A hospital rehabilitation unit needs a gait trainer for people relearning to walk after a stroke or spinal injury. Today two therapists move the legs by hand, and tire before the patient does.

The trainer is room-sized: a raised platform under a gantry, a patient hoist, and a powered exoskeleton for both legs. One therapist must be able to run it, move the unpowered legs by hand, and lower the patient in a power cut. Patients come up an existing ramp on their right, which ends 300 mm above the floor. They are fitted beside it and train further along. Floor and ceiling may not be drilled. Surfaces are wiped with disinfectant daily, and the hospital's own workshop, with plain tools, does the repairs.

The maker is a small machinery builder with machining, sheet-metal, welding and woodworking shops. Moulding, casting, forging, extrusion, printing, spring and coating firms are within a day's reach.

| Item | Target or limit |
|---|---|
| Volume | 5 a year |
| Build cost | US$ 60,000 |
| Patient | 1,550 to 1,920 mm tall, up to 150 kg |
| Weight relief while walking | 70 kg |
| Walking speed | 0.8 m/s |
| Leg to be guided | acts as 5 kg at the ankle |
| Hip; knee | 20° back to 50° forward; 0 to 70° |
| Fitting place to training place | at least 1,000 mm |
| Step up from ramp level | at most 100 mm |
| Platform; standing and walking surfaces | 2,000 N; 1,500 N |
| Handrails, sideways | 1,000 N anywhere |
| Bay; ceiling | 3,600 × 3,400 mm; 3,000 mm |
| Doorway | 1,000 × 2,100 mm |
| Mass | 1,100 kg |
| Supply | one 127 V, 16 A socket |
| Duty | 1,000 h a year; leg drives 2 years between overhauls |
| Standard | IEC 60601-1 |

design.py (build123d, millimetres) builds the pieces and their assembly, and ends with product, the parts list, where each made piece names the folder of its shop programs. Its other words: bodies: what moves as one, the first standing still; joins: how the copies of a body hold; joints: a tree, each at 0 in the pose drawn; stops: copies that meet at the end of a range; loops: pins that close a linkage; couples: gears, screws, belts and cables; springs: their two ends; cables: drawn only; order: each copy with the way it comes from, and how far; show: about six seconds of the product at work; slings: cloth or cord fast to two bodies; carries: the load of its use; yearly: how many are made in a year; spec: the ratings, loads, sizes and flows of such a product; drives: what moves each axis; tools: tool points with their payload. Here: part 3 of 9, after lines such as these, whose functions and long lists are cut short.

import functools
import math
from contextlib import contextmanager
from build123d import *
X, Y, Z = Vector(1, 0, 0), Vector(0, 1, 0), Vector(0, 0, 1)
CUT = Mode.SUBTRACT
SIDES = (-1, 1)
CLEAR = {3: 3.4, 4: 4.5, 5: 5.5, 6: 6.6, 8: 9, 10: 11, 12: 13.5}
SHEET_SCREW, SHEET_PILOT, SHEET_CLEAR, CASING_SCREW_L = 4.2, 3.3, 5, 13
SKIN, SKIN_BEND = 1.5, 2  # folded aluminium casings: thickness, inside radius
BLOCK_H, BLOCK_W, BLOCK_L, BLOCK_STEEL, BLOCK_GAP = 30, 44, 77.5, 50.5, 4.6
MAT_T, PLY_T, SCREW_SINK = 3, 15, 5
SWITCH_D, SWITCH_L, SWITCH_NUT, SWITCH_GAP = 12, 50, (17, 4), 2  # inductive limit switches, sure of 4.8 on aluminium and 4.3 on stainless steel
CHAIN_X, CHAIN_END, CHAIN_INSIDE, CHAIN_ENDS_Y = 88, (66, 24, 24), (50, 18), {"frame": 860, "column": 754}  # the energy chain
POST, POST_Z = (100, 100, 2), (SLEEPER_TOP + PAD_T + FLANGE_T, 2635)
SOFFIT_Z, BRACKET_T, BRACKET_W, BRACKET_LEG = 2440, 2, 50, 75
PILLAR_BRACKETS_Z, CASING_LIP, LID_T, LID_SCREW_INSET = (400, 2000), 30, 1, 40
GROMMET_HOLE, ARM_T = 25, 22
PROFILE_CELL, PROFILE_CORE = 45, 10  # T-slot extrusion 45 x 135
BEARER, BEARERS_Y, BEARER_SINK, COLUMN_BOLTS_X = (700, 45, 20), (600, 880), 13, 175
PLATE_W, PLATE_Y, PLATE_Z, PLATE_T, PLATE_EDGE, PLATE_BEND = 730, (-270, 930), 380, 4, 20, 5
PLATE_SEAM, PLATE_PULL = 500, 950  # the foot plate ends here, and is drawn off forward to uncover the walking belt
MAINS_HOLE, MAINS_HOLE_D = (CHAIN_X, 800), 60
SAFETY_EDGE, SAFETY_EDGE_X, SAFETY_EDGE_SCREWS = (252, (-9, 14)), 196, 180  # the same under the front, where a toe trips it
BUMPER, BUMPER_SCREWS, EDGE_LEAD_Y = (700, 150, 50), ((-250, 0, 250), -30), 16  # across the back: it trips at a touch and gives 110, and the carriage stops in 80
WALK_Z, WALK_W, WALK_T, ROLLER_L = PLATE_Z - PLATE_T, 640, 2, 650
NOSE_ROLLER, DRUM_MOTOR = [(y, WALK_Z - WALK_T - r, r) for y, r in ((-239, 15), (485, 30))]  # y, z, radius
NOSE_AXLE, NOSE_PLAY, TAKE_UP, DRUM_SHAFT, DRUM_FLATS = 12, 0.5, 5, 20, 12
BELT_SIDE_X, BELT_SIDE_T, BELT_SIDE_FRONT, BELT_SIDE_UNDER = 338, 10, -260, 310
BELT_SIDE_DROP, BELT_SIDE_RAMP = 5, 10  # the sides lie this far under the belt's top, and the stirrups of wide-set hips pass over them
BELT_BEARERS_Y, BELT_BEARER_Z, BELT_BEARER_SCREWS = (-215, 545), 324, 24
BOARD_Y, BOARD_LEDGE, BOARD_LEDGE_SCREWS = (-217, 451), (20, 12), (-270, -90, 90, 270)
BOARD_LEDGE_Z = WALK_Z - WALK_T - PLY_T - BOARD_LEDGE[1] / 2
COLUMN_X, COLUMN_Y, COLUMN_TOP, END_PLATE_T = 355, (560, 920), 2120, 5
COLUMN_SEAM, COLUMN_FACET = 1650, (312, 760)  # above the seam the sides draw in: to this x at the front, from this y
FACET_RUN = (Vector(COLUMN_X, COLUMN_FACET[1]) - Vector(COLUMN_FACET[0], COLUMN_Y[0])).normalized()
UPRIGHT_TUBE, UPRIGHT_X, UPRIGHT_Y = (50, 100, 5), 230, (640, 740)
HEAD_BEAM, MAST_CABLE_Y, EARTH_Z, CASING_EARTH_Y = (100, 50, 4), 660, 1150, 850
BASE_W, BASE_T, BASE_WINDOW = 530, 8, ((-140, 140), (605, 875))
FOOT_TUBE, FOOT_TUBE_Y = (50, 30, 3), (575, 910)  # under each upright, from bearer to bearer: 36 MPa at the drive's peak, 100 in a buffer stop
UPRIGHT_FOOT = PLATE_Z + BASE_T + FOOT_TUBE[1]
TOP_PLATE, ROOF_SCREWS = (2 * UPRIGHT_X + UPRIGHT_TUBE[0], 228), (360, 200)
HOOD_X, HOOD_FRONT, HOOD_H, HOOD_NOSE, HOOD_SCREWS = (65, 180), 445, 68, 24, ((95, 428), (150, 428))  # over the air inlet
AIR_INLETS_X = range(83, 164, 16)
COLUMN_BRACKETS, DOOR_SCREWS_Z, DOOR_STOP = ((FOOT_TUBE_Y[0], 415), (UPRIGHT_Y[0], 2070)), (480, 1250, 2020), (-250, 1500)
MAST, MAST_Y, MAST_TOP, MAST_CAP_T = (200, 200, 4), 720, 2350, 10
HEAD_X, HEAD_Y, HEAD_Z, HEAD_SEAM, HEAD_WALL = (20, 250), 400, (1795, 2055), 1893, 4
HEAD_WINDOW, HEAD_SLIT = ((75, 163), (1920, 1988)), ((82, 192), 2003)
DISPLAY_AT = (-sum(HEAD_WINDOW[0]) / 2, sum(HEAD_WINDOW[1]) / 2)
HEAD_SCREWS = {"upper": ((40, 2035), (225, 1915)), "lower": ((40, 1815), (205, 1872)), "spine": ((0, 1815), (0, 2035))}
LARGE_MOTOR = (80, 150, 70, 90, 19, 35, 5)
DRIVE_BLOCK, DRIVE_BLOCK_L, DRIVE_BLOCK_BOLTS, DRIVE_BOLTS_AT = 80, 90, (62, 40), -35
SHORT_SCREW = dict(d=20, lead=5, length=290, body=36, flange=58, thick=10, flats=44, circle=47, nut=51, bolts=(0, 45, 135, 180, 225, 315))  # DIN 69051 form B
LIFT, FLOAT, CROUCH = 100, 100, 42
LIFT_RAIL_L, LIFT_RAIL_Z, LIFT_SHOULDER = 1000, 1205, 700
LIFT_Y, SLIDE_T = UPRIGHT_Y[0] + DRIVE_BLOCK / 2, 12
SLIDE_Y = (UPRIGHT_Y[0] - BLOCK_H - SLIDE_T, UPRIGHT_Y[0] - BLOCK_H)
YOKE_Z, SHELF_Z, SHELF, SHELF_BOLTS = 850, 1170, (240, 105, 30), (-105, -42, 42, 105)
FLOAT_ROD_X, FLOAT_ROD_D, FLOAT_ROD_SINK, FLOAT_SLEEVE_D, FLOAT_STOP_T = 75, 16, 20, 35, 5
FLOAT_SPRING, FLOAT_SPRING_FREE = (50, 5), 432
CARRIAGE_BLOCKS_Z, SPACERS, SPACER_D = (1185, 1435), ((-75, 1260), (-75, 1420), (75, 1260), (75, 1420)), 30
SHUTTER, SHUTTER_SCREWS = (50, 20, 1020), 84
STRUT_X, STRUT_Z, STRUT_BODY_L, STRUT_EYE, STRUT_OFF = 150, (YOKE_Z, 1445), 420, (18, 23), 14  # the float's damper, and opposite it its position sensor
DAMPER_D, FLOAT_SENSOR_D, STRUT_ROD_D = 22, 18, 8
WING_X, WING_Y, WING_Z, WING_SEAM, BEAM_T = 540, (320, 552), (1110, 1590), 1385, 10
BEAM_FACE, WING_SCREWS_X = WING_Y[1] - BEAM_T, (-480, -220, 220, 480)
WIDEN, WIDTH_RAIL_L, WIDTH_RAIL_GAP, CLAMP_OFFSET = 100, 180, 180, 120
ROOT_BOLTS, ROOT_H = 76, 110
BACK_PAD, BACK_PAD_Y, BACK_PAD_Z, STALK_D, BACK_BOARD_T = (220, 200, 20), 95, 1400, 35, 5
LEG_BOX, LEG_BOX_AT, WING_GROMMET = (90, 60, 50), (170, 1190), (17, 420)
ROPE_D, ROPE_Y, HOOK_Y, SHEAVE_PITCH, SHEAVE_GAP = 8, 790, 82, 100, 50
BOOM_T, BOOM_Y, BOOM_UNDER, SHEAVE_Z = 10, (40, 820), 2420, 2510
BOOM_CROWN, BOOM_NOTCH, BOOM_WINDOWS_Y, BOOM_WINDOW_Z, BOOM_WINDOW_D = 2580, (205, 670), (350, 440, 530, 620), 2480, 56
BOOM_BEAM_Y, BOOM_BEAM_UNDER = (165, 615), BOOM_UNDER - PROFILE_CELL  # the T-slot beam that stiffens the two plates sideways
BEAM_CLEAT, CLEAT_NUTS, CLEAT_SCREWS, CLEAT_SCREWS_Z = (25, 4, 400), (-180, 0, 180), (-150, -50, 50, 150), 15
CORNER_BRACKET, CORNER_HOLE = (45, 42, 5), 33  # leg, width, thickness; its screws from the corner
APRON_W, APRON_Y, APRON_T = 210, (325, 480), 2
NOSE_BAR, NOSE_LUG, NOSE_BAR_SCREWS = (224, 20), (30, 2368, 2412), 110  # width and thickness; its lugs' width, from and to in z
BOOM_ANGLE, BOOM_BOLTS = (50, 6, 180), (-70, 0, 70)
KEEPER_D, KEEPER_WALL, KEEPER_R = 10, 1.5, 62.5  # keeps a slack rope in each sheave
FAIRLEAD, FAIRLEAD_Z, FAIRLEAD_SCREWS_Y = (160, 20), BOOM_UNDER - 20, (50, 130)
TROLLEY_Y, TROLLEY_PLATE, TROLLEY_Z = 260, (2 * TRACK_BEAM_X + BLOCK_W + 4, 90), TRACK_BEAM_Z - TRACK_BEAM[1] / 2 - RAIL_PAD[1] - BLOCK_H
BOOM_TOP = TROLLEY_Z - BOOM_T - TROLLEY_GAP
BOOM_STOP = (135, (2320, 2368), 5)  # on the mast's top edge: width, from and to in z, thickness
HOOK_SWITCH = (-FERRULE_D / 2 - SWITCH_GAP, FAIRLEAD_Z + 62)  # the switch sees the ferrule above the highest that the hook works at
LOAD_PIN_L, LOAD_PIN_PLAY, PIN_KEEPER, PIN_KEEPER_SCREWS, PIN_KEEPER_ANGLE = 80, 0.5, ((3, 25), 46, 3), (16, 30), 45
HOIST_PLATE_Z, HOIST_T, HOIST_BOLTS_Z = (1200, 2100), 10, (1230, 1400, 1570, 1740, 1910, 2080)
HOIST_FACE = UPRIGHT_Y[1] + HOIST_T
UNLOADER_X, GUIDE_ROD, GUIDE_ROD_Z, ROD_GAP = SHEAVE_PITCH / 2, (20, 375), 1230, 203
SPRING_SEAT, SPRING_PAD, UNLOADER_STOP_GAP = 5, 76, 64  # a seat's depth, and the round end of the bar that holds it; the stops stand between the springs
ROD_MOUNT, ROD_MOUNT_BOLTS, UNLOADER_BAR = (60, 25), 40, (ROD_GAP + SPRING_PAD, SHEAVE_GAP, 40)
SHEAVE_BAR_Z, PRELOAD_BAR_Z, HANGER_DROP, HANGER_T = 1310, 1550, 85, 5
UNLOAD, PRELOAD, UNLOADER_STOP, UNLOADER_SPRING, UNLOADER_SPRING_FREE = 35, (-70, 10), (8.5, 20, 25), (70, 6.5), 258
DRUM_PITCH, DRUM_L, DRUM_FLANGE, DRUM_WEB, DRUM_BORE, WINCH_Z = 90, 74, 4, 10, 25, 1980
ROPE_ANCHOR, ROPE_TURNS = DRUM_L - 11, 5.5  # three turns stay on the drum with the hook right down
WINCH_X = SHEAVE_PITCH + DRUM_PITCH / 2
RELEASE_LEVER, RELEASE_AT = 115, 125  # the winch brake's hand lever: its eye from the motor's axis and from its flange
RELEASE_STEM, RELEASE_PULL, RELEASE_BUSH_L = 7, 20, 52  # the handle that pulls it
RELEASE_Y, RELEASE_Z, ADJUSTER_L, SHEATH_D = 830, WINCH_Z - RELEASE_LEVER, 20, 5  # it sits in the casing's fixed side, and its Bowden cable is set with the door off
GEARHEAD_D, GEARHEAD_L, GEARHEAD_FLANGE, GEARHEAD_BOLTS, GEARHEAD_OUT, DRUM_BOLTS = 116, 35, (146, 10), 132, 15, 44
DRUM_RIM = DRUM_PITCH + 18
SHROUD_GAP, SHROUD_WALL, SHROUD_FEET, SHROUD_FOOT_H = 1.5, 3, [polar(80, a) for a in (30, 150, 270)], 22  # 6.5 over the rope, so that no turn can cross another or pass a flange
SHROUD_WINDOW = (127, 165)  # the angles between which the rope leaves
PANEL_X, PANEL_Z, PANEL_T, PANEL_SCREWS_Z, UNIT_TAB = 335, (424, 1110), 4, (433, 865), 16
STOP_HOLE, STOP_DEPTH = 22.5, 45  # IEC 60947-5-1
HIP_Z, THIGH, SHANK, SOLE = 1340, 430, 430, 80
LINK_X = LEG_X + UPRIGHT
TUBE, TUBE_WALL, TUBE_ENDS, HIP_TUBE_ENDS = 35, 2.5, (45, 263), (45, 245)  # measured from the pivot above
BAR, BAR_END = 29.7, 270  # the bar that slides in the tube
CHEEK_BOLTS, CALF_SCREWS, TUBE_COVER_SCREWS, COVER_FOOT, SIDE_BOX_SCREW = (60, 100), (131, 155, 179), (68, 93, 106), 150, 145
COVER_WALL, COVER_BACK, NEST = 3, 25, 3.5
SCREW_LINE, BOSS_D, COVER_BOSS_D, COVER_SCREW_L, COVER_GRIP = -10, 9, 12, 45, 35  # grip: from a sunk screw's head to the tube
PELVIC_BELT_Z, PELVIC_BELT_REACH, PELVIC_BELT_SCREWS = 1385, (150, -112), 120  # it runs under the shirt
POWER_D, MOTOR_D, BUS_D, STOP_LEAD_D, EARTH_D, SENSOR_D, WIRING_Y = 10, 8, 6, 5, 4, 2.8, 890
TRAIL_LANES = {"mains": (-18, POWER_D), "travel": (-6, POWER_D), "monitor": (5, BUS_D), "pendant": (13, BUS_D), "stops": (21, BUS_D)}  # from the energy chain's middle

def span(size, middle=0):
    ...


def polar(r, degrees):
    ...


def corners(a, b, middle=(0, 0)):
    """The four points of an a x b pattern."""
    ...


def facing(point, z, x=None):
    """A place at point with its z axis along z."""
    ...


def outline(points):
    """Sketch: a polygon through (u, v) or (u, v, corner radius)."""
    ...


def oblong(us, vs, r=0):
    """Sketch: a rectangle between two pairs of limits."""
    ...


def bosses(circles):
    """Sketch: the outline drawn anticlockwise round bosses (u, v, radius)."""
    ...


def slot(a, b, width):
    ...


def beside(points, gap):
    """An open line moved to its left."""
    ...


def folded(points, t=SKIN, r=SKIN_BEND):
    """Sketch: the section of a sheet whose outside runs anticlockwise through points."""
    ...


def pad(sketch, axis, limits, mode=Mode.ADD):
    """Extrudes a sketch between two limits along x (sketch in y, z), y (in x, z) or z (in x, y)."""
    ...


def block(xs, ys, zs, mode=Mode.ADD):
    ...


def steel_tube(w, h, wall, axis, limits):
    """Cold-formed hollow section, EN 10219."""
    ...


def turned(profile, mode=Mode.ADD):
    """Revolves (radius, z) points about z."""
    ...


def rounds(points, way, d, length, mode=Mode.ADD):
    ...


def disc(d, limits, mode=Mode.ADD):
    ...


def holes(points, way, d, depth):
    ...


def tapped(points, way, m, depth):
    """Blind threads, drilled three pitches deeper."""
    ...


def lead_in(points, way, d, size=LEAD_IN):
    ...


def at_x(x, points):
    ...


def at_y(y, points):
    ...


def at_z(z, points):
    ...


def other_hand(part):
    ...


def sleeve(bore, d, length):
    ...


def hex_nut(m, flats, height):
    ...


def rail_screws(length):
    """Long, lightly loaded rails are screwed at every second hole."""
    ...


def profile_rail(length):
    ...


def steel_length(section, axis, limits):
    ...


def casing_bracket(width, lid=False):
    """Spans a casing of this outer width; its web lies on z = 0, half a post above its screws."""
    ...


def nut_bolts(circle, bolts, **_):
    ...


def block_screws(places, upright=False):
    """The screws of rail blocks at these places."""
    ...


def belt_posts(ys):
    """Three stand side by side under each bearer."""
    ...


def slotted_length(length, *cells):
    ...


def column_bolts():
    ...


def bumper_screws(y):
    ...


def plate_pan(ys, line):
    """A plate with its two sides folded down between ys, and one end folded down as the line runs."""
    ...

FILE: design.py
def make_column_plate():
    front, back = PLATE_SEAM, PLATE_Y[1]
    with BuildPart() as plate:
        plate_pan((front, back - PLATE_T - PLATE_BEND), [(back, -BUMPER[2]), (back, 0), (front, 0)])
        holes(at_z(0, column_bolts()), -Z, CLEAR[10], PLATE_T)
        holes(at_z(0, [MAINS_HOLE]), -Z, MAINS_HOLE_D, PLATE_T)
        holes(bumper_screws(back), -Y, CLEAR[5], PLATE_T)
        holes([(CHAIN_X + STOP_LEAD_D, back, BUMPER_SCREWS[1])], -Y, 4 * STOP_LEAD_D, PLATE_T)  # for the bumper's leads
    return plate.part


def safety_edge_screws():
    return [x for s in SIDES for x in span(SAFETY_EDGE_SCREWS, s * SAFETY_EDGE_X)]


def make_belt_bearer():
    _, w, t = BEARER
    with BuildPart() as bar:
        block(span(2 * BELT_SIDE_X), span(w), (-t, 0))
        with Locations(*belt_posts([0])):
            CounterBoreHole(CLEAR[6] / 2, 6, BEARER_SINK)
        tapped([(x, -w / 2, -t / 2) for x in safety_edge_screws()], Y, 4, 10)
        for s in SIDES:
            tapped([(s * BELT_SIDE_X, y, -t / 2) for y in span(BELT_BEARER_SCREWS)], X * -s, 6, 17)
    return bar.part


def belt_side_screws():
    """By their thread: into the bearers, and into the board's ledge."""
    return {6: [(u, BELT_BEARER_Z) for y in BELT_BEARERS_Y for u in span(BELT_BEARER_SCREWS, y)], 5: [(sum(BOARD_Y) / 2 + y, BOARD_LEDGE_Z) for y in BOARD_LEDGE_SCREWS]}


def flatted(d, flats):
    """Sketch: a shaft with two flats."""
    return (Face(Wire.make_circle(d / 2)) & oblong(span(flats), span(2 * d))).faces()[0]


def make_belt_side():
    (nose_y, nose_z, _), xs = NOSE_ROLLER, span(BELT_SIDE_T)
    toe, back, top = BELT_BEARERS_Y[0] - BEARER[1] / 2, BELT_BEARERS_Y[1] + BEARER[1] / 2, WALK_Z - BELT_SIDE_DROP
    land = [(back, WALK_Z, 3), (PLATE_SEAM, WALK_Z, 3), (PLATE_SEAM - BELT_SIDE_RAMP, top, 3)]  # carries the column plate's front edge
    with BuildPart() as plate:
        pad(outline([(BELT_SIDE_FRONT, nose_z - 14, 3), (toe, BELT_SIDE_UNDER, 3), (back, BELT_SIDE_UNDER, 3), *land, (BELT_SIDE_FRONT, top, 3)]), "x", xs)
        pad(slot(*[(y, nose_z) for y in span(2 * TAKE_UP, nose_y)], NOSE_AXLE + 0.3), "x", xs, CUT)
        holes([(0, BELT_SIDE_FRONT, nose_z)], Y, CLEAR[5], nose_y - BELT_SIDE_FRONT)
        pad(flatted(DRUM_SHAFT + 0.3, DRUM_FLATS + 0.3).moved(Pos(*DRUM_MOTOR[:2])), "x", xs, CUT)
        for m, points in belt_side_screws().items():
            holes(at_x(xs[0], points), X, CLEAR[m], BELT_SIDE_T)
    return plate.part


def make_board_ledge():
    w, h = BOARD_LEDGE
    with BuildPart() as bar:
        block(span(w), span(BOARD_Y[1] - BOARD_Y[0]), span(h))
        holes([(-w / 2, y, 0) for y in BOARD_LEDGE_SCREWS], X, 5, w)
    return bar.part


def make_running_board():
    """Film-faced plywood, waxed where the belt slides."""
    with BuildPart() as board:
        pad(oblong(span(2 * BELT_SIDE_X - 2), BOARD_Y, 3), "z", (-PLY_T, 0))
    return board.part


def make_walking_belt():
    with BuildPart() as belt:
        pad(bosses([(y, z, r + WALK_T) for y, z, r in (NOSE_ROLLER, DRUM_MOTOR)]), "x", span(WALK_W))
        pad(bosses([NOSE_ROLLER, DRUM_MOTOR]), "x", span(WALK_W), CUT)
    return belt.part


def roller_shell(r, shaft):
    with BuildPart() as shell:
        rounds([(-ROLLER_L / 2, 0, 0)], X, 2 * r, ROLLER_L)
        holes([(-ROLLER_L / 2, 0, 0)], X, shaft + 0.1, ROLLER_L)
    return shell.part


def roller_shaft(d, reach, play=0):
    """With a collar between each end of the shell and its side plate."""
    rounds([(-reach, 0, 0)], X, d, 2 * reach)
    for s in SIDES:
        rounds([(s * (BELT_SIDE_X - play), 0, 0)], X * -s, d + 4, BELT_SIDE_X - play - ROLLER_L / 2 - 0.1)


def make_nose_roller():
    return roller_shell(NOSE_ROLLER[2], NOSE_AXLE)


def make_nose_axle():
    with BuildPart() as axle:
        roller_shaft(NOSE_AXLE, BELT_SIDE_X + BELT_SIDE_T + 2, NOSE_PLAY)
        holes([(x, -NOSE_AXLE / 2, 0) for x in span(2 * BELT_SIDE_X + BELT_SIDE_T)], Y, 5, NOSE_AXLE)
    return axle.part


def make_drum_motor_shell():
    return roller_shell(DRUM_MOTOR[2], DRUM_SHAFT)


def make_drum_motor():
    reach = BELT_SIDE_X + BELT_SIDE_T - 1
    with BuildPart() as shaft:
        roller_shaft(DRUM_SHAFT, BELT_SIDE_X)
        pad(flatted(DRUM_SHAFT, DRUM_FLATS), "x", span(2 * reach))
        for s in SIDES:
            tapped([(s * reach, 0, 0)], X * -s, 8, 20)
    return shaft.part


def make_column_base():
    with BuildPart() as plate:
        pad(oblong(span(BASE_W), (COLUMN_Y[0] + SKIN + 0.5, COLUMN_Y[1] - SKIN - 0.5), 4), "z", (0, BASE_T))
        holes(at_z(0, column_bolts()), Z, CLEAR[10], BASE_T)
        pad(oblong(*BASE_WINDOW, 20), "z", (0, BASE_T), CUT)
    return plate.part


def make_column_foot():
    return steel_length(FOOT_TUBE, "y", FOOT_TUBE_Y)


def make_cable_gland():
    through = (-2 * PLATE_T, 8)
    with BuildPart() as gland:
        disc(MAINS_HOLE_D, through)
        disc(MAINS_HOLE_D + 12, (0, through[1]))
        for x, d in TRAIL_LANES.values():
            holes([(x, 0, through[0])], Z, d, 20)
        holes([(0, EDGE_LEAD_Y, through[0])], Z, STOP_LEAD_D, 20)
        holes([(0, -EDGE_LEAD_Y, through[0])], Z, MOTOR_D, 20)
    return gland.part


def roof_screws():
    return corners(*ROOF_SCREWS, (0, MAST_Y))


def make_column_top():
    w, d = TOP_PLATE
    with BuildPart() as plate:
        pad(oblong(span(w), span(d, MAST_Y), 4), "z", (0, END_PLATE_T))
        pad(slot((0, MAST_CABLE_Y), (0, ROPE_Y), 36), "z", (0, END_PLATE_T), CUT)
        holes(at_z(0, roof_screws()), Z, 4, END_PLATE_T)
    return plate.part


def make_column_roof():
    with BuildPart() as sheet:
        pad(outline([(*p, SKIN + SKIN_BEND) for p in upper_column_line()]), "z", (0, SKIN))
        pad(oblong(span(MAST[0] + 12), span(MAST[1] + 12, MAST_Y), 14), "z", (0, SKIN), CUT)  # clears the mast's weld
        holes(at_z(0, roof_screws()), Z, CLEAR[4], SKIN)
    return sheet.part


def lift_plate_bolts(xs, z=LIFT_SHOULDER + DRIVE_BOLTS_AT):
    return [p for x in xs for p in corners(18, DRIVE_BLOCK_BOLTS[1], (x, z))]


def make_column_upright():
    foot, reach = UPRIGHT_FOOT, UPRIGHT_TUBE[1]
    with BuildPart() as upright:
        steel_tube(*UPRIGHT_TUBE, "z", (0, COLUMN_TOP - END_PLATE_T - foot))
        holes([(0, 0, LIFT_RAIL_Z + z - foot) for z in rail_screws(LIFT_RAIL_L)], -Y, 5, reach)
        holes([(x, 0, z - foot) for x, z in lift_plate_bolts([0])], -Y, 5, reach)
        holes([(0, 0, z - foot) for z in (*HOIST_BOLTS_Z, *PANEL_SCREWS_Z, EARTH_Z)], Y, 5, reach)
    return upright.part


def make_head_beam():
    """Takes the mast's moment out to the uprights."""
    with BuildPart() as beam:
        steel_tube(*HEAD_BEAM, "x", span(2 * UPRIGHT_X - UPRIGHT_TUBE[0]))
        holes([(0, MAST_CABLE_Y - sum(UPRIGHT_Y) / 2, -HEAD_BEAM[1] / 2)], Z, 16, HEAD_BEAM[1])
    return beam.part


def make_column_bracket():
    return casing_bracket(2 * COLUMN_X)


def facet_x(y, inset=0):
    return COLUMN_FACET[0] + ((y - COLUMN_Y[0]) * FACET_RUN.X - inset) / FACET_RUN.Y


def facet_screw(side):
    y, z = COLUMN_BRACKETS[1]
    return side * facet_x(y + POST[0] / 2), y + POST[0] / 2, z


def make_facet_bracket():
    y = COLUMN_BRACKETS[1][0]
    half = [(facet_x(y - z, SKIN), z) for z in (-BRACKET_LEG, BRACKET_T)]
    with BuildPart() as bracket:
        pad(folded(half + [(-x, z) for x, z in half[::-1]], BRACKET_T), "y", span(BRACKET_W))
        for s in SIDES:
            holes([(s * facet_x(y + POST[0] / 2), 0, -POST[0] / 2)], (-s * FACET_RUN.Y, 0, -FACET_RUN.X), SHEET_PILOT, 2 * BRACKET_T)
    return bracket.part


def upper_column_line():
    half = [(COLUMN_FACET[0], COLUMN_Y[0]), (COLUMN_X, COLUMN_FACET[1]), (COLUMN_X, COLUMN_Y[1])]
    return [(-x, y) for x, y in half[::-1]] + half


def make_mast():
    with BuildPart() as mast:
        steel_tube(*MAST, "z", (0, MAST_TOP - COLUMN_TOP))
        holes([(x, 0, z - COLUMN_TOP) for x, z in boom_stop_screws()], -Y, 5, MAST[1])
    return mast.part


def angle_bolts():
    return [(s * (SHEAVE_GAP / 2 + BOOM_T + 30), y) for s in SIDES for y in BOOM_BOLTS[::2]]


def make_mast_cap():
    with BuildPart() as plate:
        pad(oblong(span(MAST[0]), span(MAST[1]), 8), "z", (0, MAST_CAP_T))
        pad(slot((0, MAST_CABLE_Y - MAST_Y), (0, ROPE_Y - MAST_Y), 36), "z", (0, MAST_CAP_T), CUT)
        holes(at_z(0, angle_bolts()), Z, 8, MAST_CAP_T)
    return plate.part


def head_screws():
    return [(s * x, z) for key in ("upper", "lower") for s in SIDES for x, z in HEAD_SCREWS[key]] + list(HEAD_SCREWS["spine"])


def casing_screws():
    """Into the frame's lower bracket and the door's lips."""
    return [(y + POST[0] / 2, z) for y, z in COLUMN_BRACKETS[:1]] + [(COLUMN_Y[1] - 18, z) for z in DOOR_SCREWS_Z]


def air_inlets(ys, floor):
    for x in AIR_INLETS_X:
        pad(slot((x, floor + 9), (x, floor + 15), 9), "y", ys, CUT)


def make_inlet_hood():
    (left, right), back, wall = HOOD_X, COLUMN_Y[0], COVER_WALL
    section = lambda y, high, lean, inset: outline([(left + inset, PLATE_Z), (right - inset, PLATE_Z), (right - inset - lean, PLATE_Z + high - inset),
                                                    (left + inset + lean, PLATE_Z + high - inset)]).moved(Pos(0, y, 0) * Plane.XZ.location)
    with BuildPart() as hood:
        for inset, mode in ((0, Mode.ADD), (wall, CUT)):
            loft([section(HOOD_FRONT + inset, HOOD_NOSE, (HOOD_NOSE - inset) / 7, inset), section(back, HOOD_H, (HOOD_H - inset) / 7, inset)], ruled=True, mode=mode)
        for x, z in HOOD_SCREWS:
            block(span(COVER_BOSS_D, x), (back - 5, back), (z - COVER_BOSS_D / 2, PLATE_Z + HOOD_H - wall + 0.5))
            rounds([(x, back, z)], -Y, COVER_BOSS_D - 1, 15)
        holes(at_y(back, HOOD_SCREWS), -Y, SHEET_PILOT, 15)
        air_inlets((HOOD_FRONT, HOOD_FRONT + wall), PLATE_Z)
    return hood.part


def make_column_casing():
    (front, back), w, reach = COLUMN_Y, COLUMN_X, LIFT + FLOAT
    with BuildPart() as casing:
        pad(folded([(-w, back), (-w, front), (w, front), (w, back)]), "z", (PLATE_Z, COLUMN_SEAM))
        for (x, low), (_, high) in (SPACERS[:2], SPACERS[2:]):
            pad(slot((x, low - reach), (x, high + reach), SPACER_D + 6), "y", (front, front + SKIN), CUT)
        air_inlets((front, front + SKIN), PLATE_Z + BASE_T)
        holes(at_x(-w, casing_screws()), X, SHEET_CLEAR, 2 * w)
        holes(at_y(front, HOOD_SCREWS), Y, SHEET_CLEAR, SKIN)
        holes([(w, CASING_EARTH_Y, EARTH_Z)], -X, CLEAR[5], SKIN)
    return casing.part


def make_column_shoulder():
    """Closes the lower casing's corner beside a facet."""
    (x, back), w, front = COLUMN_FACET, COLUMN_X - SKIN, COLUMN_Y[0] + SKIN
    with BuildPart() as sheet:
        pad(outline([(x - 8, front), (w, front, SKIN_BEND), (w, back), (w - 8, back)]), "z", span(SKIN))
    return sheet.part


def make_upper_column_casing():
    front, w = COLUMN_Y[0], COLUMN_X
    with BuildPart() as casing:
        pad(folded(upper_column_line()), "z", (COLUMN_SEAM, COLUMN_TOP))
        holes(at_x(-w, casing_screws()), X, SHEET_CLEAR, 2 * w)
        holes(at_y(front, head_screws()), Y, SHEET_CLEAR, SKIN)
        for s in SIDES:
            holes([facet_screw(s)], (-s * FACET_RUN.Y, FACET_RUN.X, 0), SHEET_CLEAR, SKIN)
        holes([(w, RELEASE_Y, RELEASE_Z)], -X, STOP_HOLE, SKIN)
        holes([(DISPLAY_AT[0], front, DISPLAY_AT[1])], Y, GROMMET_HOLE, SKIN)
    return casing.part


def make_column_door():
    back, w = COLUMN_Y[1], COLUMN_X - SKIN
    with BuildPart() as door:
        pad(folded([(w, back - CASING_LIP), (w, back), (-w, back), (-w, back - CASING_LIP)]), "z", (PLATE_Z + 1, COLUMN_TOP - 1))
        holes([(-w, back - 18, z) for z in DOOR_SCREWS_Z], X, SHEET_PILOT, 2 * w)
        holes(at_y(back, [DOOR_STOP]), -Y, STOP_HOLE, SKIN)
        holes([(0, back, EARTH_Z)], -Y, CLEAR[5], SKIN)
        for z in (*range(460, 560, 20), *range(1960, 2060, 20)):  # vents
            pad(slot((-150, z), (150, z), 6), "y", (back - SKIN, back), CUT)
    return door.part


def head_shell(line, key):
    """A head shell, open toward the column, with the bosses for its screws."""
    back = COLUMN_Y[0]
    pad(outline(line), "y", (HEAD_Y + 8, back))
    ring = lambda gap: beside(line[-1:] + line + line[:1], gap)[1:-1]
    loft([outline(ring(gap)).moved(Pos(0, y, 0) * Plane.XZ.location) for gap, y in ((0, HEAD_Y + 8), (3, HEAD_Y))], ruled=True)
    pad(outline(ring(HEAD_WALL)), "y", (HEAD_Y + HEAD_WALL, back), CUT)
    rounds(at_y(back, HEAD_SCREWS[key]), -Y, 12, back - HEAD_Y - 1)
    holes(at_y(back, HEAD_SCREWS[key]), -Y, SHEET_PILOT, 15)

def upper_head(s):
    (near, far), top = HEAD_X, HEAD_Z[1]
    with BuildPart() as shell:
        head_shell([(near, HEAD_SEAM + 1), (far - 4, HEAD_SEAM + 1), (far, top - 32), (far - 36, top), (near, top)], "upper")
        pad(oblong(*HEAD_WINDOW, 10), "y", (HEAD_Y, HEAD_Y + (HEAD_WALL if s < 0 else 2)), CUT)
        pad(slot(*[(x, HEAD_SLIT[1]) for x in HEAD_SLIT[0]], 9), "y", (HEAD_Y, HEAD_Y + HEAD_WALL), CUT)
    return shell.part


def make_upper_head_left():
    return upper_head(1)


def make_upper_head_right():
    return other_hand(upper_head(-1))


def make_lower_head_left():
    near, far = HEAD_X
    with BuildPart() as shell:
        head_shell([(near, HEAD_Z[0]), (far - 30, HEAD_Z[0]), (far - 4, HEAD_SEAM - 1), (near, HEAD_SEAM - 1)], "lower")
    return shell.part


def make_lower_head_right():
    return other_hand(make_lower_head_left())


def make_head_spine():
    x = HEAD_X[0] - 0.5
    with BuildPart() as shell:
        head_shell([(-x, HEAD_Z[0]), (x, HEAD_Z[0]), (x, HEAD_Z[1]), (-x, HEAD_Z[1])], "spine")
    return shell.part


def make_status_display():
    (x0, x1), (z0, z1) = HEAD_WINDOW
    with BuildPart() as display:
        block(span(x1 - x0 + 14), (0, 12), span(z1 - z0 + 14))
    return display.part


# ---------------------------------------------------------------- lift, float and pelvis beam

def make_lift_rail():
    return profile_rail(LIFT_RAIL_L)


def make_width_rail():
    return profile_rail(WIDTH_RAIL_L)


def make_lift_plate():
    with BuildPart() as plate:
        pad(oblong(span(2 * UPRIGHT_X + UPRIGHT_TUBE[0]), span(76), 5), "y", (-SLIDE_T, 0))
        holes(at_y(0, lift_plate_bolts(span(2 * UPRIGHT_X), 0)), -Y, CLEAR[5], SLIDE_T)
        holes(at_y(0, corners(*DRIVE_BLOCK_BOLTS)), -Y, 6, SLIDE_T)
    return plate.part


def make_yoke_plate():
    with BuildPart() as plate:
        pad(oblong(span(2 * UPRIGHT_X + 56), span(80), 5), "y", (0, SLIDE_T))
        holes(at_y(0, block_screws([(s * UPRIGHT_X, 0) for s in SIDES], True)), Y, CLEAR[5], SLIDE_T)
        holes([(x, 0, 0) for x in SHELF_BOLTS], Y, CLEAR[8], SLIDE_T)
        holes([(s * STRUT_X, 0, 0) for s in SIDES], Y, 8, SLIDE_T)
    return plate.part


def shutter_screws():
    return corners(2 * SPACERS[-1][0], SHUTTER_SCREWS, (0, HIP_Z))


def make_slot_shutter():
    """Rides behind a slot of the column casing and keeps fingers out at every height."""
    w, d, length = SHUTTER
    with BuildPart() as shutter:
        pad(folded([(-w / 2, d), (-w / 2, 0), (w / 2, 0), (w / 2, d)]), "z", span(length))
        holes([(0, 0, z - HIP_Z) for z in (SPACERS[0][1], HIP_Z, SPACERS[1][1])], Y, SPACER_D + 1, SKIN)
        holes([(0, 0, z) for z in span(SHUTTER_SCREWS)], Y, CLEAR[8], SKIN)
    return shutter.part


def make_carriage_plate():
    low, high = CARRIAGE_BLOCKS_Z
    with BuildPart() as plate:
        pad(oblong(span(2 * UPRIGHT_X + 56), (low - 40, high + 40), 5), "y", SLIDE_Y)
        for xs in ((-200, -110), (-40, 40), (110, 200)):
            pad(oblong(xs, (low + 30, high - 20), 20), "y", SLIDE_Y, CUT)
        for d, points in ((CLEAR[5], block_screws(corners(2 * UPRIGHT_X, high - low, (0, (low + high) / 2)), True)), (CLEAR[8], [(x, SHELF_Z) for x in SHELF_BOLTS]), (10, SPACERS), (8, shutter_screws() + [(s * STRUT_X, STRUT_Z[1]) for s in SIDES]), (SPACER_D, [(x, HIP_Z) for x, _ in SPACERS[::2]])):
            holes(at_y(SLIDE_Y[0], points), Y, d, SLIDE_T)
    return plate.part


def shelf_body():
    """Its origin lies on the lift screw's axis."""
    (w, d, t), front = SHELF, SLIDE_Y[1] - LIFT_Y
    pad(outline([(-w / 2, front), (w / 2, front), (w / 2, front + d, 30), (-w / 2, front + d, 30)]), "z", span(t))
    tapped([(x, front, 0) for x in SHELF_BOLTS], Y, 8, 20)
    disc(SHORT_SCREW["body"] + 0.5, span(t), CUT)


def make_yoke_shelf():
    t = SHELF[2]
    rods = [(x, 0, t / 2) for x in span(2 * FLOAT_ROD_X)]
    with BuildPart() as shelf:
        shelf_body()
        holes(at_z(t / 2, nut_bolts(**SHORT_SCREW)), -Z, 6, t)
        holes(rods, -Z, FLOAT_ROD_D, FLOAT_ROD_SINK)
        holes(rods, -Z, CLEAR[8], t)
        lead_in(rods, -Z, FLOAT_ROD_D)
    return shelf.part


def make_carriage_shelf():
    t = SHELF[2]
    rods = [(x, 0, t / 2) for x in span(2 * FLOAT_ROD_X)]
    with BuildPart() as shelf:
        shelf_body()
        holes(rods, -Z, FLOAT_ROD_D + 2, t)
        lead_in(rods, -Z, FLOAT_ROD_D + 2)
    return shelf.part


def float_gap():
    return SHELF_Z - YOKE_Z - SHELF[2]


def make_float_rod():
    length = FLOAT_ROD_SINK + float_gap() + SHELF[2] + FLOAT
    with BuildPart() as rod:
        disc(FLOAT_ROD_D, (0, length))
        tapped([(0, 0, 0)], Z, 8, 17)
        tapped([(0, 0, length)], -Z, 8, 17)
    return rod.part


def make_float_bush():
    return sleeve(FLOAT_ROD_D + 0.08, FLOAT_ROD_D + 2, 25)


def make_float_stop():
    return sleeve(CLEAR[8], FLOAT_SLEEVE_D, FLOAT_STOP_T)


def make_float_sleeve():
    """Guides the spring and is the float's lower stop."""
    return sleeve(FLOAT_ROD_D + 1, FLOAT_SLEEVE_D, float_gap() - FLOAT)


def make_float_spring():
    d, wire = FLOAT_SPRING
    return sleeve(d - 2 * wire, d, float_gap())


def strut_eye():
    d, width = STRUT_EYE
    rounds([(0, STRUT_OFF, 0)], -Y, d, width)
    holes([(0, STRUT_OFF, 0)], -Y, 8.2, width)


def strut_body(d):
    with BuildPart() as body:
        disc(STRUT_ROD_D, (0, 15))
        disc(d, (15, STRUT_BODY_L))
        disc(STRUT_ROD_D + 0.1, (20, STRUT_BODY_L), CUT)
        strut_eye()
    return body.part


def make_float_damper():
    return strut_body(DAMPER_D)


def make_float_sensor():
    return strut_body(FLOAT_SENSOR_D)


def make_float_damper_rod():
    with BuildPart() as rod:
        disc(STRUT_ROD_D, (-STRUT_BODY_L, 0))
        strut_eye()
    return rod.part


def make_float_sensor_rod():
    return make_float_damper_rod()


def make_beam_spacer():
    return sleeve(CLEAR[10], SPACER_D, SLIDE_Y[0] - WING_Y[1])


def width_rails():
    return corners(2 * LINK_X + WIDEN, WIDTH_RAIL_GAP, (0, HIP_Z))


def leg_box_screws(s):
    return [(s * LEG_BOX_AT[0], z) for z in span(LEG_BOX[1] + UNIT_TAB, LEG_BOX_AT[1])]


def make_pelvis_beam():
    low, high, through = WING_Z[0] + SKIN, WING_Z[1] - SKIN, (BEAM_FACE, WING_Y[1])
    with BuildPart() as plate:
        pad(oblong(span(2 * (WING_X - SKIN) - 1), (low, high), 4), "y", through)
        for xs, zs in (((-320, 320), (1470, 1555)), ((-110, 110), (1145, 1225))):
            pad(oblong(xs, zs, 20), "y", through, CUT)
        for s in SIDES:
            pad(slot((s * (LINK_X + CLAMP_OFFSET + 0.2), HIP_Z), (s * (LINK_X + CLAMP_OFFSET + WIDEN - 0.2), HIP_Z), 10.4), "y", through, CUT)
            holes(at_y(BEAM_FACE, leg_box_screws(s)), Y, 4, BEAM_T)
        for d, points in ((5, [(x + u, z) for x, z in width_rails() for u in rail_screws(WIDTH_RAIL_L)]), (CLEAR[10], [*SPACERS, (0, HIP_Z)]), (SPACER_D, [(x, HIP_Z) for x, _ in SPACERS[::2]])):
            holes(at_y(BEAM_FACE, points), Y, d, BEAM_T)
        tapped([(x, sum(through) / 2, low) for x in WING_SCREWS_X], Z, 4, 10)
        tapped([(x, sum(through) / 2, high) for x in WING_SCREWS_X], -Z, 4, 10)
    return plate.part


def wing_casing(edge, seam):
    """A front with its two ends and its top or bottom folded back."""
    (front, back), up = WING_Y, 1 if edge > seam else -1
    relief = SKIN + SKIN_BEND
    pad(folded([(-WING_X, back), (-WING_X, front), (WING_X, front), (WING_X, back)]), "z", (seam, edge - up * relief))
    pad(folded([(back, edge), (front, edge), (front, seam)][::up]), "x", span(2 * (WING_X - relief)))
    holes([(x, back - BEAM_T / 2, edge) for x in WING_SCREWS_X], Z * -up, CLEAR[4], SKIN)


def make_upper_wing_casing():
    with BuildPart() as casing:
        wing_casing(WING_Z[1], WING_SEAM + 1)
    return casing.part


def make_lower_wing_casing():
    with BuildPart() as casing:
        wing_casing(WING_Z[0], WING_SEAM - 1)
        for xs in (span(STALK_D + 6), *[span(WIDEN + 90, s * (LINK_X + WIDEN / 2)) for s in SIDES]):
            pad(oblong(xs, (HIP_Z - TUBE / 2 - 4, WING_SEAM + 20), 5), "y", (WING_Y[0], WING_Y[0] + SKIN), CUT)
        holes([(s * WING_GROMMET[0], WING_GROMMET[1], WING_Z[0]) for s in SIDES], Z, GROMMET_HOLE, SKIN)
    return casing.part


def make_hip_slide():
    h = WIDTH_RAIL_GAP / 2 + 28
    with BuildPart() as plate:
        pad(outline([(-30, -h, 5), (30, -h, 5), (CLAMP_OFFSET + 20, -20, 10), (CLAMP_OFFSET + 20, 20, 10), (30, h, 5), (-30, h, 5)]), "y", (0, SLIDE_T))
        for d, points in ((CLEAR[5], block_screws([(0, z) for z in span(WIDTH_RAIL_GAP)])), (CLEAR[8], [(0, z) for z in span(ROOT_BOLTS)]), (10, [(CLAMP_OFFSET, 0)])):
            holes(at_y(0, points), Y, d, SLIDE_T)
    return plate.part


def make_arm_root():
    h, back, tip, mouth = BAR / 2, BEAM_FACE - BLOCK_H - SLIDE_T, THIGH - CHEEK_BOLTS[1] - 15, THIGH - TUBE_ENDS[0] + 10
    with BuildPart() as root:
        pad(outline([(tip, -h, 2), (mouth, -h, 20), (back - 25, -ROOT_H / 2, 10), (back, -ROOT_H / 2), (back, ROOT_H / 2), (back - 25, ROOT_H / 2, 10), (mouth, h, 20), (tip, h, 2)]), "x", span(BAR))
        holes([(-h, THIGH - r, 0) for r in CHEEK_BOLTS], X, 8, BAR)
        holes([(-h, back - 38, 0)], X, 40, BAR)
        tapped([(0, back, z) for z in span(ROOT_BOLTS)], -Y, 8, 20)
    return root.part


def make_clamp_sleeve():
    return sleeve(CLEAR[10], SPACER_D, BLOCK_H)


def make_star_knob():
    with BuildPart() as knob:
        with BuildSketch(Plane.XY.offset(16)):
            Circle(25)
            with PolarLocations(29, 7):
                Circle(8, mode=CUT)
        extrude(amount=16)
        disc(24, (0, 16))
        disc(10, (-55, 0))
    return knob.part


def make_back_stalk():
    length = BEAM_FACE - BACK_PAD_Y - BACK_PAD[2] - BACK_BOARD_T
    with BuildPart() as stalk:
        disc(STALK_D, (0, length))
        tapped([(0, 0, 0)], Z, 10, 27)
        tapped([(0, 0, length)], -Z, 10, 27)
    return stalk.part


def back_layer(t, hole):
    with BuildPart() as layer:
        pad(oblong(span(BACK_PAD[0]), span(BACK_PAD[1], BACK_PAD_Z - HIP_Z), 30), "y", (0, t))
        holes([(0, 0, 0)], Y, hole, t)
    return layer.part


def make_back_board():
    with BuildPart() as board:
        add(back_layer(BACK_BOARD_T, CLEAR[10]))
        holes([(x, 0, PELVIC_BELT_Z - HIP_Z) for x in span(PELVIC_BELT_SCREWS)], Y, 4, BACK_BOARD_T)
    return board.part


def make_back_pad():
    with BuildPart() as cushion:
        add(back_layer(BACK_PAD[2], 22))
    return cushion.part


# ---------------------------------------------------------------- hoist

def rod_mounts():
    return corners(ROD_GAP, GUIDE_ROD[1] - ROD_MOUNT[1], (UNLOADER_X, GUIDE_ROD_Z + GUIDE_ROD[1] / 2))


def preload_shoulder():
    return GUIDE_ROD_Z + GUIDE_ROD[1] + 55


def make_hoist_plate():
    through = (UPRIGHT_Y[1], HOIST_FACE)
    with BuildPart() as plate:
        pad(oblong(span(2 * UPRIGHT_X + UPRIGHT_TUBE[0]), HOIST_PLATE_Z, 5), "y", through)
        for xs, zs in (((-190, -100), (1260, 1620)), ((-190, -20), (1700, 2040)), (span(110, UNLOADER_X), (HOIST_PLATE_Z[0] - 30, 1355)), (span(110, UNLOADER_X), (1470, 1600)), ((115, 190), (1650, 1830))):
            pad(oblong(xs, zs, 15), "y", through, CUT)
        for d, points in ((CLEAR[5], [(s * UPRIGHT_X, z) for s in SIDES for z in HOIST_BOLTS_Z]), (GEARHEAD_D + 1, [(WINCH_X, WINCH_Z)]), (6, [(WINCH_X, RELEASE_Z)]), (5, [(WINCH_X + u, WINCH_Z - v) for u, v in SHROUD_FEET]),
                          (6, [(WINCH_X + u, WINCH_Z + v) for u, v in motor_bolts(GEARHEAD_BOLTS)]), (6, corners(*DRIVE_BLOCK_BOLTS, (UNLOADER_X, preload_shoulder() - DRIVE_BOLTS_AT))),
                          (6, [(u, z) for x, z in rod_mounts() for u in span(ROD_MOUNT_BOLTS, x)]), (8, unloader_stops())):
            holes(at_y(through[0], points), Y, d, HOIST_T)
    return plate.part


def unloader_stops():
    """Two over the sheave bar, two under the preload bar."""
    clear = (UNLOADER_BAR[2] + UNLOADER_STOP[1]) / 2
    return [(x, z) for z in (SHEAVE_BAR_Z + UNLOAD + clear, PRELOAD_BAR_Z + PRELOAD[0] - clear) for x in span(UNLOADER_STOP_GAP, UNLOADER_X)]


def make_unloader_stop():
    return sleeve(*UNLOADER_STOP)


def make_rod_mount():
    (w, t), foot = ROD_MOUNT, HOIST_FACE - ROPE_Y
    with BuildPart() as mount:
        block(span(w), (foot, 20), span(t))
        disc(GUIDE_ROD[0], (-t / 2, t / 2), CUT)
        lead_in([(0, 0, t / 2)], -Z, GUIDE_ROD[0])
        holes([(x, foot, 0) for x in span(ROD_MOUNT_BOLTS)], Y, CLEAR[6], 20 - foot)
        holes([(0, 0, 0)], Y, 6, 20)
    return mount.part


def make_guide_rod():
    with BuildPart() as rod:
        disc(GUIDE_ROD[0], (0, GUIDE_ROD[1]))
    return rod.part


def make_guide_bush():
    return sleeve(GUIDE_ROD[0] + 0.08, GUIDE_ROD[0] + 3, 30)


def unloader_bar():
    """Its spring seats look up."""
    w, d, t = UNLOADER_BAR
    rods = [(x, 0, t / 2) for x in span(ROD_GAP)]
    shoulder, flare = w / 2 - SPRING_PAD, (SPRING_PAD - d) / 2
    quarter = [(shoulder - flare, d / 2, 12), (shoulder, SPRING_PAD / 2, 8), (w / 2, SPRING_PAD / 2, SPRING_PAD / 2)]
    half = quarter + [(x, -y, r) for x, y, r in quarter[::-1]]
    pad(outline(half + [(-x, y, r) for x, y, r in half[::-1]]), "z", span(t))
    holes(rods, -Z, GUIDE_ROD[0] + 3, t)
    holes(rods, -Z, UNLOADER_SPRING[0] + 1, SPRING_SEAT)
    lead_in([(x, y, z - SPRING_SEAT) for x, y, z in rods], -Z, GUIDE_ROD[0] + 3)
    holes([(x, 0, t / 2) for x in span(SHEAVE_PITCH)], -Z, 3 * ROPE_D, t)


def make_sheave_bar():
    with BuildPart() as bar:
        unloader_bar()
        holes([(x, -SHEAVE_GAP / 2, 0) for x in span(40)], Y, 8, SHEAVE_GAP)
    return bar.part


def make_preload_bar():
    t = UNLOADER_BAR[2]
    with BuildPart() as bar:
        unloader_bar()
        disc(SHORT_SCREW["body"] + 0.5, span(t), CUT)
        holes(at_z(t / 2, nut_bolts(**SHORT_SCREW)), -Z, 6, t)
    return bar.part


def make_unloader_spring():
    d, wire = UNLOADER_SPRING
    return sleeve(d - 2 * wire, d, PRELOAD_BAR_Z - SHEAVE_BAR_Z - UNLOADER_BAR[2] + 2 * SPRING_SEAT)


def make_sheave_hanger():
    with BuildPart() as plate:
        pad(bosses([(0, -HANGER_DROP - KEEPER_R, 9), (20, 0, 14), (-20, 0, 14)]), "y", span(HANGER_T))
        holes([(x, -HANGER_T / 2, 0) for x in span(40)], Y, CLEAR[8], HANGER_T)
        holes([(0, -HANGER_T / 2, -HANGER_DROP)], Y, 12.2, HANGER_T)
        holes([(0, -HANGER_T / 2, -HANGER_DROP - KEEPER_R)], Y, CLEAR[6], HANGER_T)
    return plate.part


def make_rope_keeper():
    return sleeve(KEEPER_D - 2 * KEEPER_WALL, KEEPER_D, SHEAVE_GAP)


def make_sheave():
    root, rim, g = (SHEAVE_PITCH - ROPE_D) / 2 - 0.2, SHEAVE_PITCH / 2 + 6, ROPE_D / 2 + 0.5
    with BuildPart() as wheel:
        turned([(10.05, -10), (rim, -10), (rim, -g - 2), (root, -g, 3), (root, g, 3), (rim, g + 2), (rim, 10), (10.05, 10), (10.05, 8.05), (13.05, 8.05), (13.05, -8.05), (10.05, -8.05)])
    return wheel.part


def sheave_hub(length):
    with BuildPart() as hub:
        disc(20, span(length))
        disc(26, span(16))  # its bearing
        disc(12.05, span(length), CUT)
    return hub.part


def make_sheave_hub():
    return sheave_hub(SHEAVE_GAP)


def make_load_pin_hub():
    """It has side play, so that all of its load goes through the pin."""
    return sheave_hub(SHEAVE_GAP - 2 * LOAD_PIN_PLAY)


def make_load_pin():
    """It measures along its keeper's slot."""
    (flat, _), _, t = PIN_KEEPER
    outside = -SHEAVE_GAP - 2 * BOOM_T
    with BuildPart() as pin:
        disc(12, (-LOAD_PIN_L, LOAD_PIN_PLAY))
        disc(26, (LOAD_PIN_PLAY, 22))
        block((flat, 6), span(12), (outside - t - 0.1, outside + 0.1), CUT)
    return pin.part


def pin_keeper_screws():
    out, apart = PIN_KEEPER_SCREWS
    return [(out, v) for v in span(apart)]


def load_pin_place(x):
    """Its x axis points to the keeper, square to the rope's resultant."""
    return facing((x, *boom_sheaves()[0]), X, (0, *polar(1, PIN_KEEPER_ANGLE)))


def make_pin_keeper():
    xs, length, t = PIN_KEEPER
    with BuildPart() as plate:
        pad(oblong(xs, span(length), 3), "z", (-t, 0))
        holes(at_z(0, pin_keeper_screws()), -Z, CLEAR[5], t)
    return plate.part


def make_winch_motor():
    """Its brake's release lever hangs along +y."""
    with BuildPart() as motor:
        add(servo_stator(*LARGE_MOTOR))
        pad(slot((0, LARGE_MOTOR[0] / 2), (0, RELEASE_LEVER), 12), "z", span(5, -RELEASE_AT))
        holes([(0, RELEASE_LEVER, 0)], -Z, 4, LARGE_MOTOR[1])
    return motor.part


def make_winch_motor_rotor():
    return servo_rotor(*LARGE_MOTOR)


def make_release_bush():
    """Its barrel ends in the stop for the cable's sheath."""
    with BuildPart() as bush:
        disc(29.5, (0, 4))
        disc(22, (-20, 0))
        disc(17, (-RELEASE_BUSH_L, -20))
        disc(12.4, (6 - RELEASE_BUSH_L, -20), CUT)
        disc(2, (-RELEASE_BUSH_L, 0), CUT)
        block(span(RELEASE_STEM + 0.2), span(RELEASE_STEM + 0.2), (-20, 4), CUT)
    return bush.part


def make_cable_adjuster():
    """Its lock nut seats on z = 0."""
    with BuildPart() as adjuster:
        add(hex_nut(6, 10, 3.2))
        disc(6, (-HOIST_T, ADJUSTER_L))
        disc(9, (ADJUSTER_L / 2, ADJUSTER_L))
        disc(2, (-HOIST_T, ADJUSTER_L), CUT)
    return adjuster.part


def make_release_handle():
    collar = -20 - RELEASE_PULL
    with BuildPart() as handle:
        block(span(RELEASE_STEM), span(RELEASE_STEM), (collar, 4))
        disc(12, (collar - 4, collar))
        disc(12, (4, 30))
        rounds([(-35, 0, 30)], X, 16, 70)
    return handle.part


def make_gearhead():
    """Its flange seats on z = 0 and its output looks along +z."""
    d, t = GEARHEAD_FLANGE
    with BuildPart() as case:
        disc(GEARHEAD_D, (-GEARHEAD_L, 0))
        disc(d, (0, t))
        disc(LARGE_MOTOR[2], (-GEARHEAD_L, 4 - GEARHEAD_L), CUT)
        disc(50.2, (-GEARHEAD_L, t), CUT)
        disc(70.1, (2, t), CUT)
        holes(at_z(0, motor_bolts(GEARHEAD_BOLTS)), Z, CLEAR[6], t)
        holes(at_z(-GEARHEAD_L, motor_bolts(LARGE_MOTOR[3])), Z, 5, 15)
    return case.part


def make_gearhead_input():
    with BuildPart() as generator:
        disc(50, (6 - GEARHEAD_L, 1.5))
        disc(LARGE_MOTOR[4], (-GEARHEAD_L, 2), CUT)
    return generator.part


def make_gearhead_output():
    with BuildPart() as flange:
        disc(70, (2.1, GEARHEAD_OUT))
        holes(at_z(GEARHEAD_OUT, motor_bolts(DRUM_BOLTS)), -Z, 8, 11)
    return flange.part


def make_drum():
    core, rim = (DRUM_PITCH - ROPE_D) / 2, DRUM_RIM / 2
    with BuildPart() as drum:
        turned([(0, 0), (rim, 0), (rim, DRUM_FLANGE), (core, DRUM_FLANGE), (core, DRUM_L - DRUM_FLANGE), (rim, DRUM_L - DRUM_FLANGE), (rim, DRUM_L), (0, DRUM_L)])
        disc(2 * core - 16, (DRUM_WEB, DRUM_L), CUT)
        disc(DRUM_BORE, (0, DRUM_L), CUT)
        holes(at_z(0, motor_bolts(DRUM_BOLTS)), Z, CLEAR[8], DRUM_WEB)
        holes([(0, 0, ROPE_ANCHOR)], X, ROPE_D + 1, rim)  # the rope's end is knotted inside
        lead_in([(core, 0, ROPE_ANCHOR)], -X, ROPE_D + 1, 1.5)
    return drum.part


def make_drum_shroud():
    """Keeps a slack rope on the drum. Its feet stand on z = 0 round the gearhead, and the rope leaves along +y."""
    bore, low, top = DRUM_RIM + 2 * SHROUD_GAP, GEARHEAD_FLANGE[1] + 1, GEARHEAD_OUT + DRUM_L
    with BuildPart() as shroud:
        disc(bore + 2 * SHROUD_WALL, (low, top + SHROUD_WALL))
        rounds(at_z(0, SHROUD_FEET), Z, COVER_BOSS_D, SHROUD_FOOT_H)
        for foot in SHROUD_FEET:
            pad(slot((0, 0), foot, COVER_BOSS_D), "z", (low, SHROUD_FOOT_H))
        for foot in SHROUD_FEET[::2]:
            pad(slot((0, 0), [0.88 * v for v in foot], 2 * SHROUD_WALL), "z", (SHROUD_FOOT_H, 2 * SHROUD_FOOT_H))  # rib
        disc(bore, (0, top + SHROUD_WALL), CUT)
        lead_in([(0, 0, low)], Z, bore, 1)
        holes(at_z(0, SHROUD_FEET), Z, CLEAR[5], SHROUD_FOOT_H)
        pad(outline([(0, 0), *[polar(bore / 2 + 3 * SHROUD_WALL, a) for a in SHROUD_WINDOW]]), "z", (GEARHEAD_OUT + DRUM_FLANGE, top - DRUM_FLANGE), CUT)
    return shroud.part


def make_boom_angle():
    leg, t, length = BOOM_ANGLE
    with BuildPart() as angle:
        pad(outline([(0, 0), (leg, 0), (leg, t), (t, t), (t, leg), (0, leg)]), "y", span(length))
        holes([(30, y, 0) for y in BOOM_BOLTS[::2]], Z, CLEAR[8], t)
        holes([(0, y, 30) for y in BOOM_BOLTS], X, CLEAR[8], t)
    return angle.part


def boom_sheaves():
    return [(HOOK_Y + SHEAVE_PITCH / 2, SHEAVE_Z), (ROPE_Y - SHEAVE_PITCH / 2, SHEAVE_Z)]


def boom_keepers():
    front, rear = boom_sheaves()
    return [(y + u, z + v) for (y, z), angle in ((front, 180), (front, 135), (rear, 45)) for u, v in [polar(KEEPER_R, angle)]]


def make_boom_plate():
    (front, back), (dip, rise), foot, nose, top = BOOM_Y, BOOM_NOTCH, MAST_TOP + MAST_CAP_T, BOOM_UNDER, BOOM_TOP
    heel = MAST_Y - MAST[1] / 2
    with BuildPart() as plate:
        pad(outline([(front, nose), (heel, nose, 5), (heel, foot), (back, foot), (back, BOOM_CROWN, 50), (rise + 20, BOOM_CROWN, 20), (rise, top, 10), (dip, top, 5), (dip - 20, BOOM_CROWN, 20), (front, BOOM_CROWN, 30)]), "x", span(BOOM_T))
        holes(at_x(-BOOM_T / 2, boom_sheaves()), X, 12.2, BOOM_T)
        holes(at_x(-BOOM_T / 2, boom_keepers()), X, CLEAR[6], BOOM_T)
        holes([(-BOOM_T / 2, MAST_Y + y, foot + 30) for y in BOOM_BOLTS], X, 8, BOOM_T)
        holes([(-BOOM_T / 2, y, BOOM_WINDOW_Z) for y in BOOM_WINDOWS_Y], X, BOOM_WINDOW_D, BOOM_T)
        holes([(-BOOM_T / 2, sum(BOOM_BEAM_Y) / 2 + y, nose + CLEAT_SCREWS_Z) for y in CLEAT_SCREWS], X, 5, BOOM_T)
        tapped([(0, y, nose) for y in FAIRLEAD_SCREWS_Y], Z, 5, 12)
        tapped([(0, TROLLEY_Y, top)], -Z, 6, 24)
        holes([(-BOOM_T / 2, HOOK_Y, HOOK_SWITCH[1])], X, SWITCH_D + 0.5, BOOM_T)
        holes([(load_pin_place(-BOOM_T / 2) * Pos(*p)).position for p in pin_keeper_screws()], X, 5, BOOM_T)
    return plate.part


def boom_stop_screws():
    return [(k * PROFILE_CELL, BOOM_BEAM_UNDER - CORNER_HOLE) for k in (-1, 0, 1)]


def make_boom_stop():
    """Its lip locates the boom's heel on the mast."""
    w, zs, t = BOOM_STOP
    with BuildPart() as plate:
        pad(oblong(span(w), zs, 3), "y", (-t, 0))
        holes(at_y(0, boom_stop_screws()), -Y, CLEAR[5], t)
    return plate.part


def make_boom_beam():
    return slotted_length(BOOM_BEAM_Y[1] - BOOM_BEAM_Y[0])


def make_slot_nut():
    """For slot 10; the extrusion's face is z = 0."""
    half = [(7, -10.5), (9.5, -8), (9.5, -5), (4.8, -5), (4.8, -1)]
    with BuildPart() as nut:
        pad(outline(half + [(-x, z) for x, z in half[::-1]]), "y", span(20))
        disc(5, (-11, 0), CUT)
    return nut.part


def make_beam_cleat():
    leg, t, length = BEAM_CLEAT
    with BuildPart() as angle:
        pad(outline([(0, 0), (leg, 0), (leg, t), (t, t), (t, leg), (0, leg)]), "y", span(length))
        holes([(PROFILE_CELL - SHEAVE_GAP / 2 - BOOM_T, y, 0) for y in CLEAT_NUTS], Z, CLEAR[5], t)
        holes([(0, y, CLEAT_SCREWS_Z) for y in CLEAT_SCREWS], X, CLEAR[5], t)
    return angle.part


def make_corner_bracket():
    """Its legs run along -y and -z."""
    leg, w, t = CORNER_BRACKET
    with BuildPart() as bracket:
        pad(outline([(0, 0), (-leg, 0), (-leg, -t - 2), (-t - 2, -leg), (0, -leg)]), "x", span(w))
        block(span(w - 2 * t), (-leg, -t), (-leg, -t), CUT)
        holes([(0, -CORNER_HOLE, 0)], -Z, CLEAR[6], t)
        holes([(0, 0, -CORNER_HOLE)], -Y, CLEAR[6], t)
    return bracket.part


def make_boom_apron():
    (front, back), low = APRON_Y, BOOM_BEAM_UNDER - CORNER_BRACKET[0] - APRON_T
    with BuildPart() as apron:
        pad(folded([(front, BOOM_BEAM_UNDER - 1), (front, low), (back, low)], APRON_T), "x", span(APRON_W))
        holes(at_y(front, boom_stop_screws()), Y, CLEAR[5], APRON_T)
    return apron.part


def nose_bar_screws():
    return [(x, BOOM_BEAM_Y[0] - 1 - NOSE_BAR[1] / 2) for x in span(NOSE_BAR_SCREWS)]
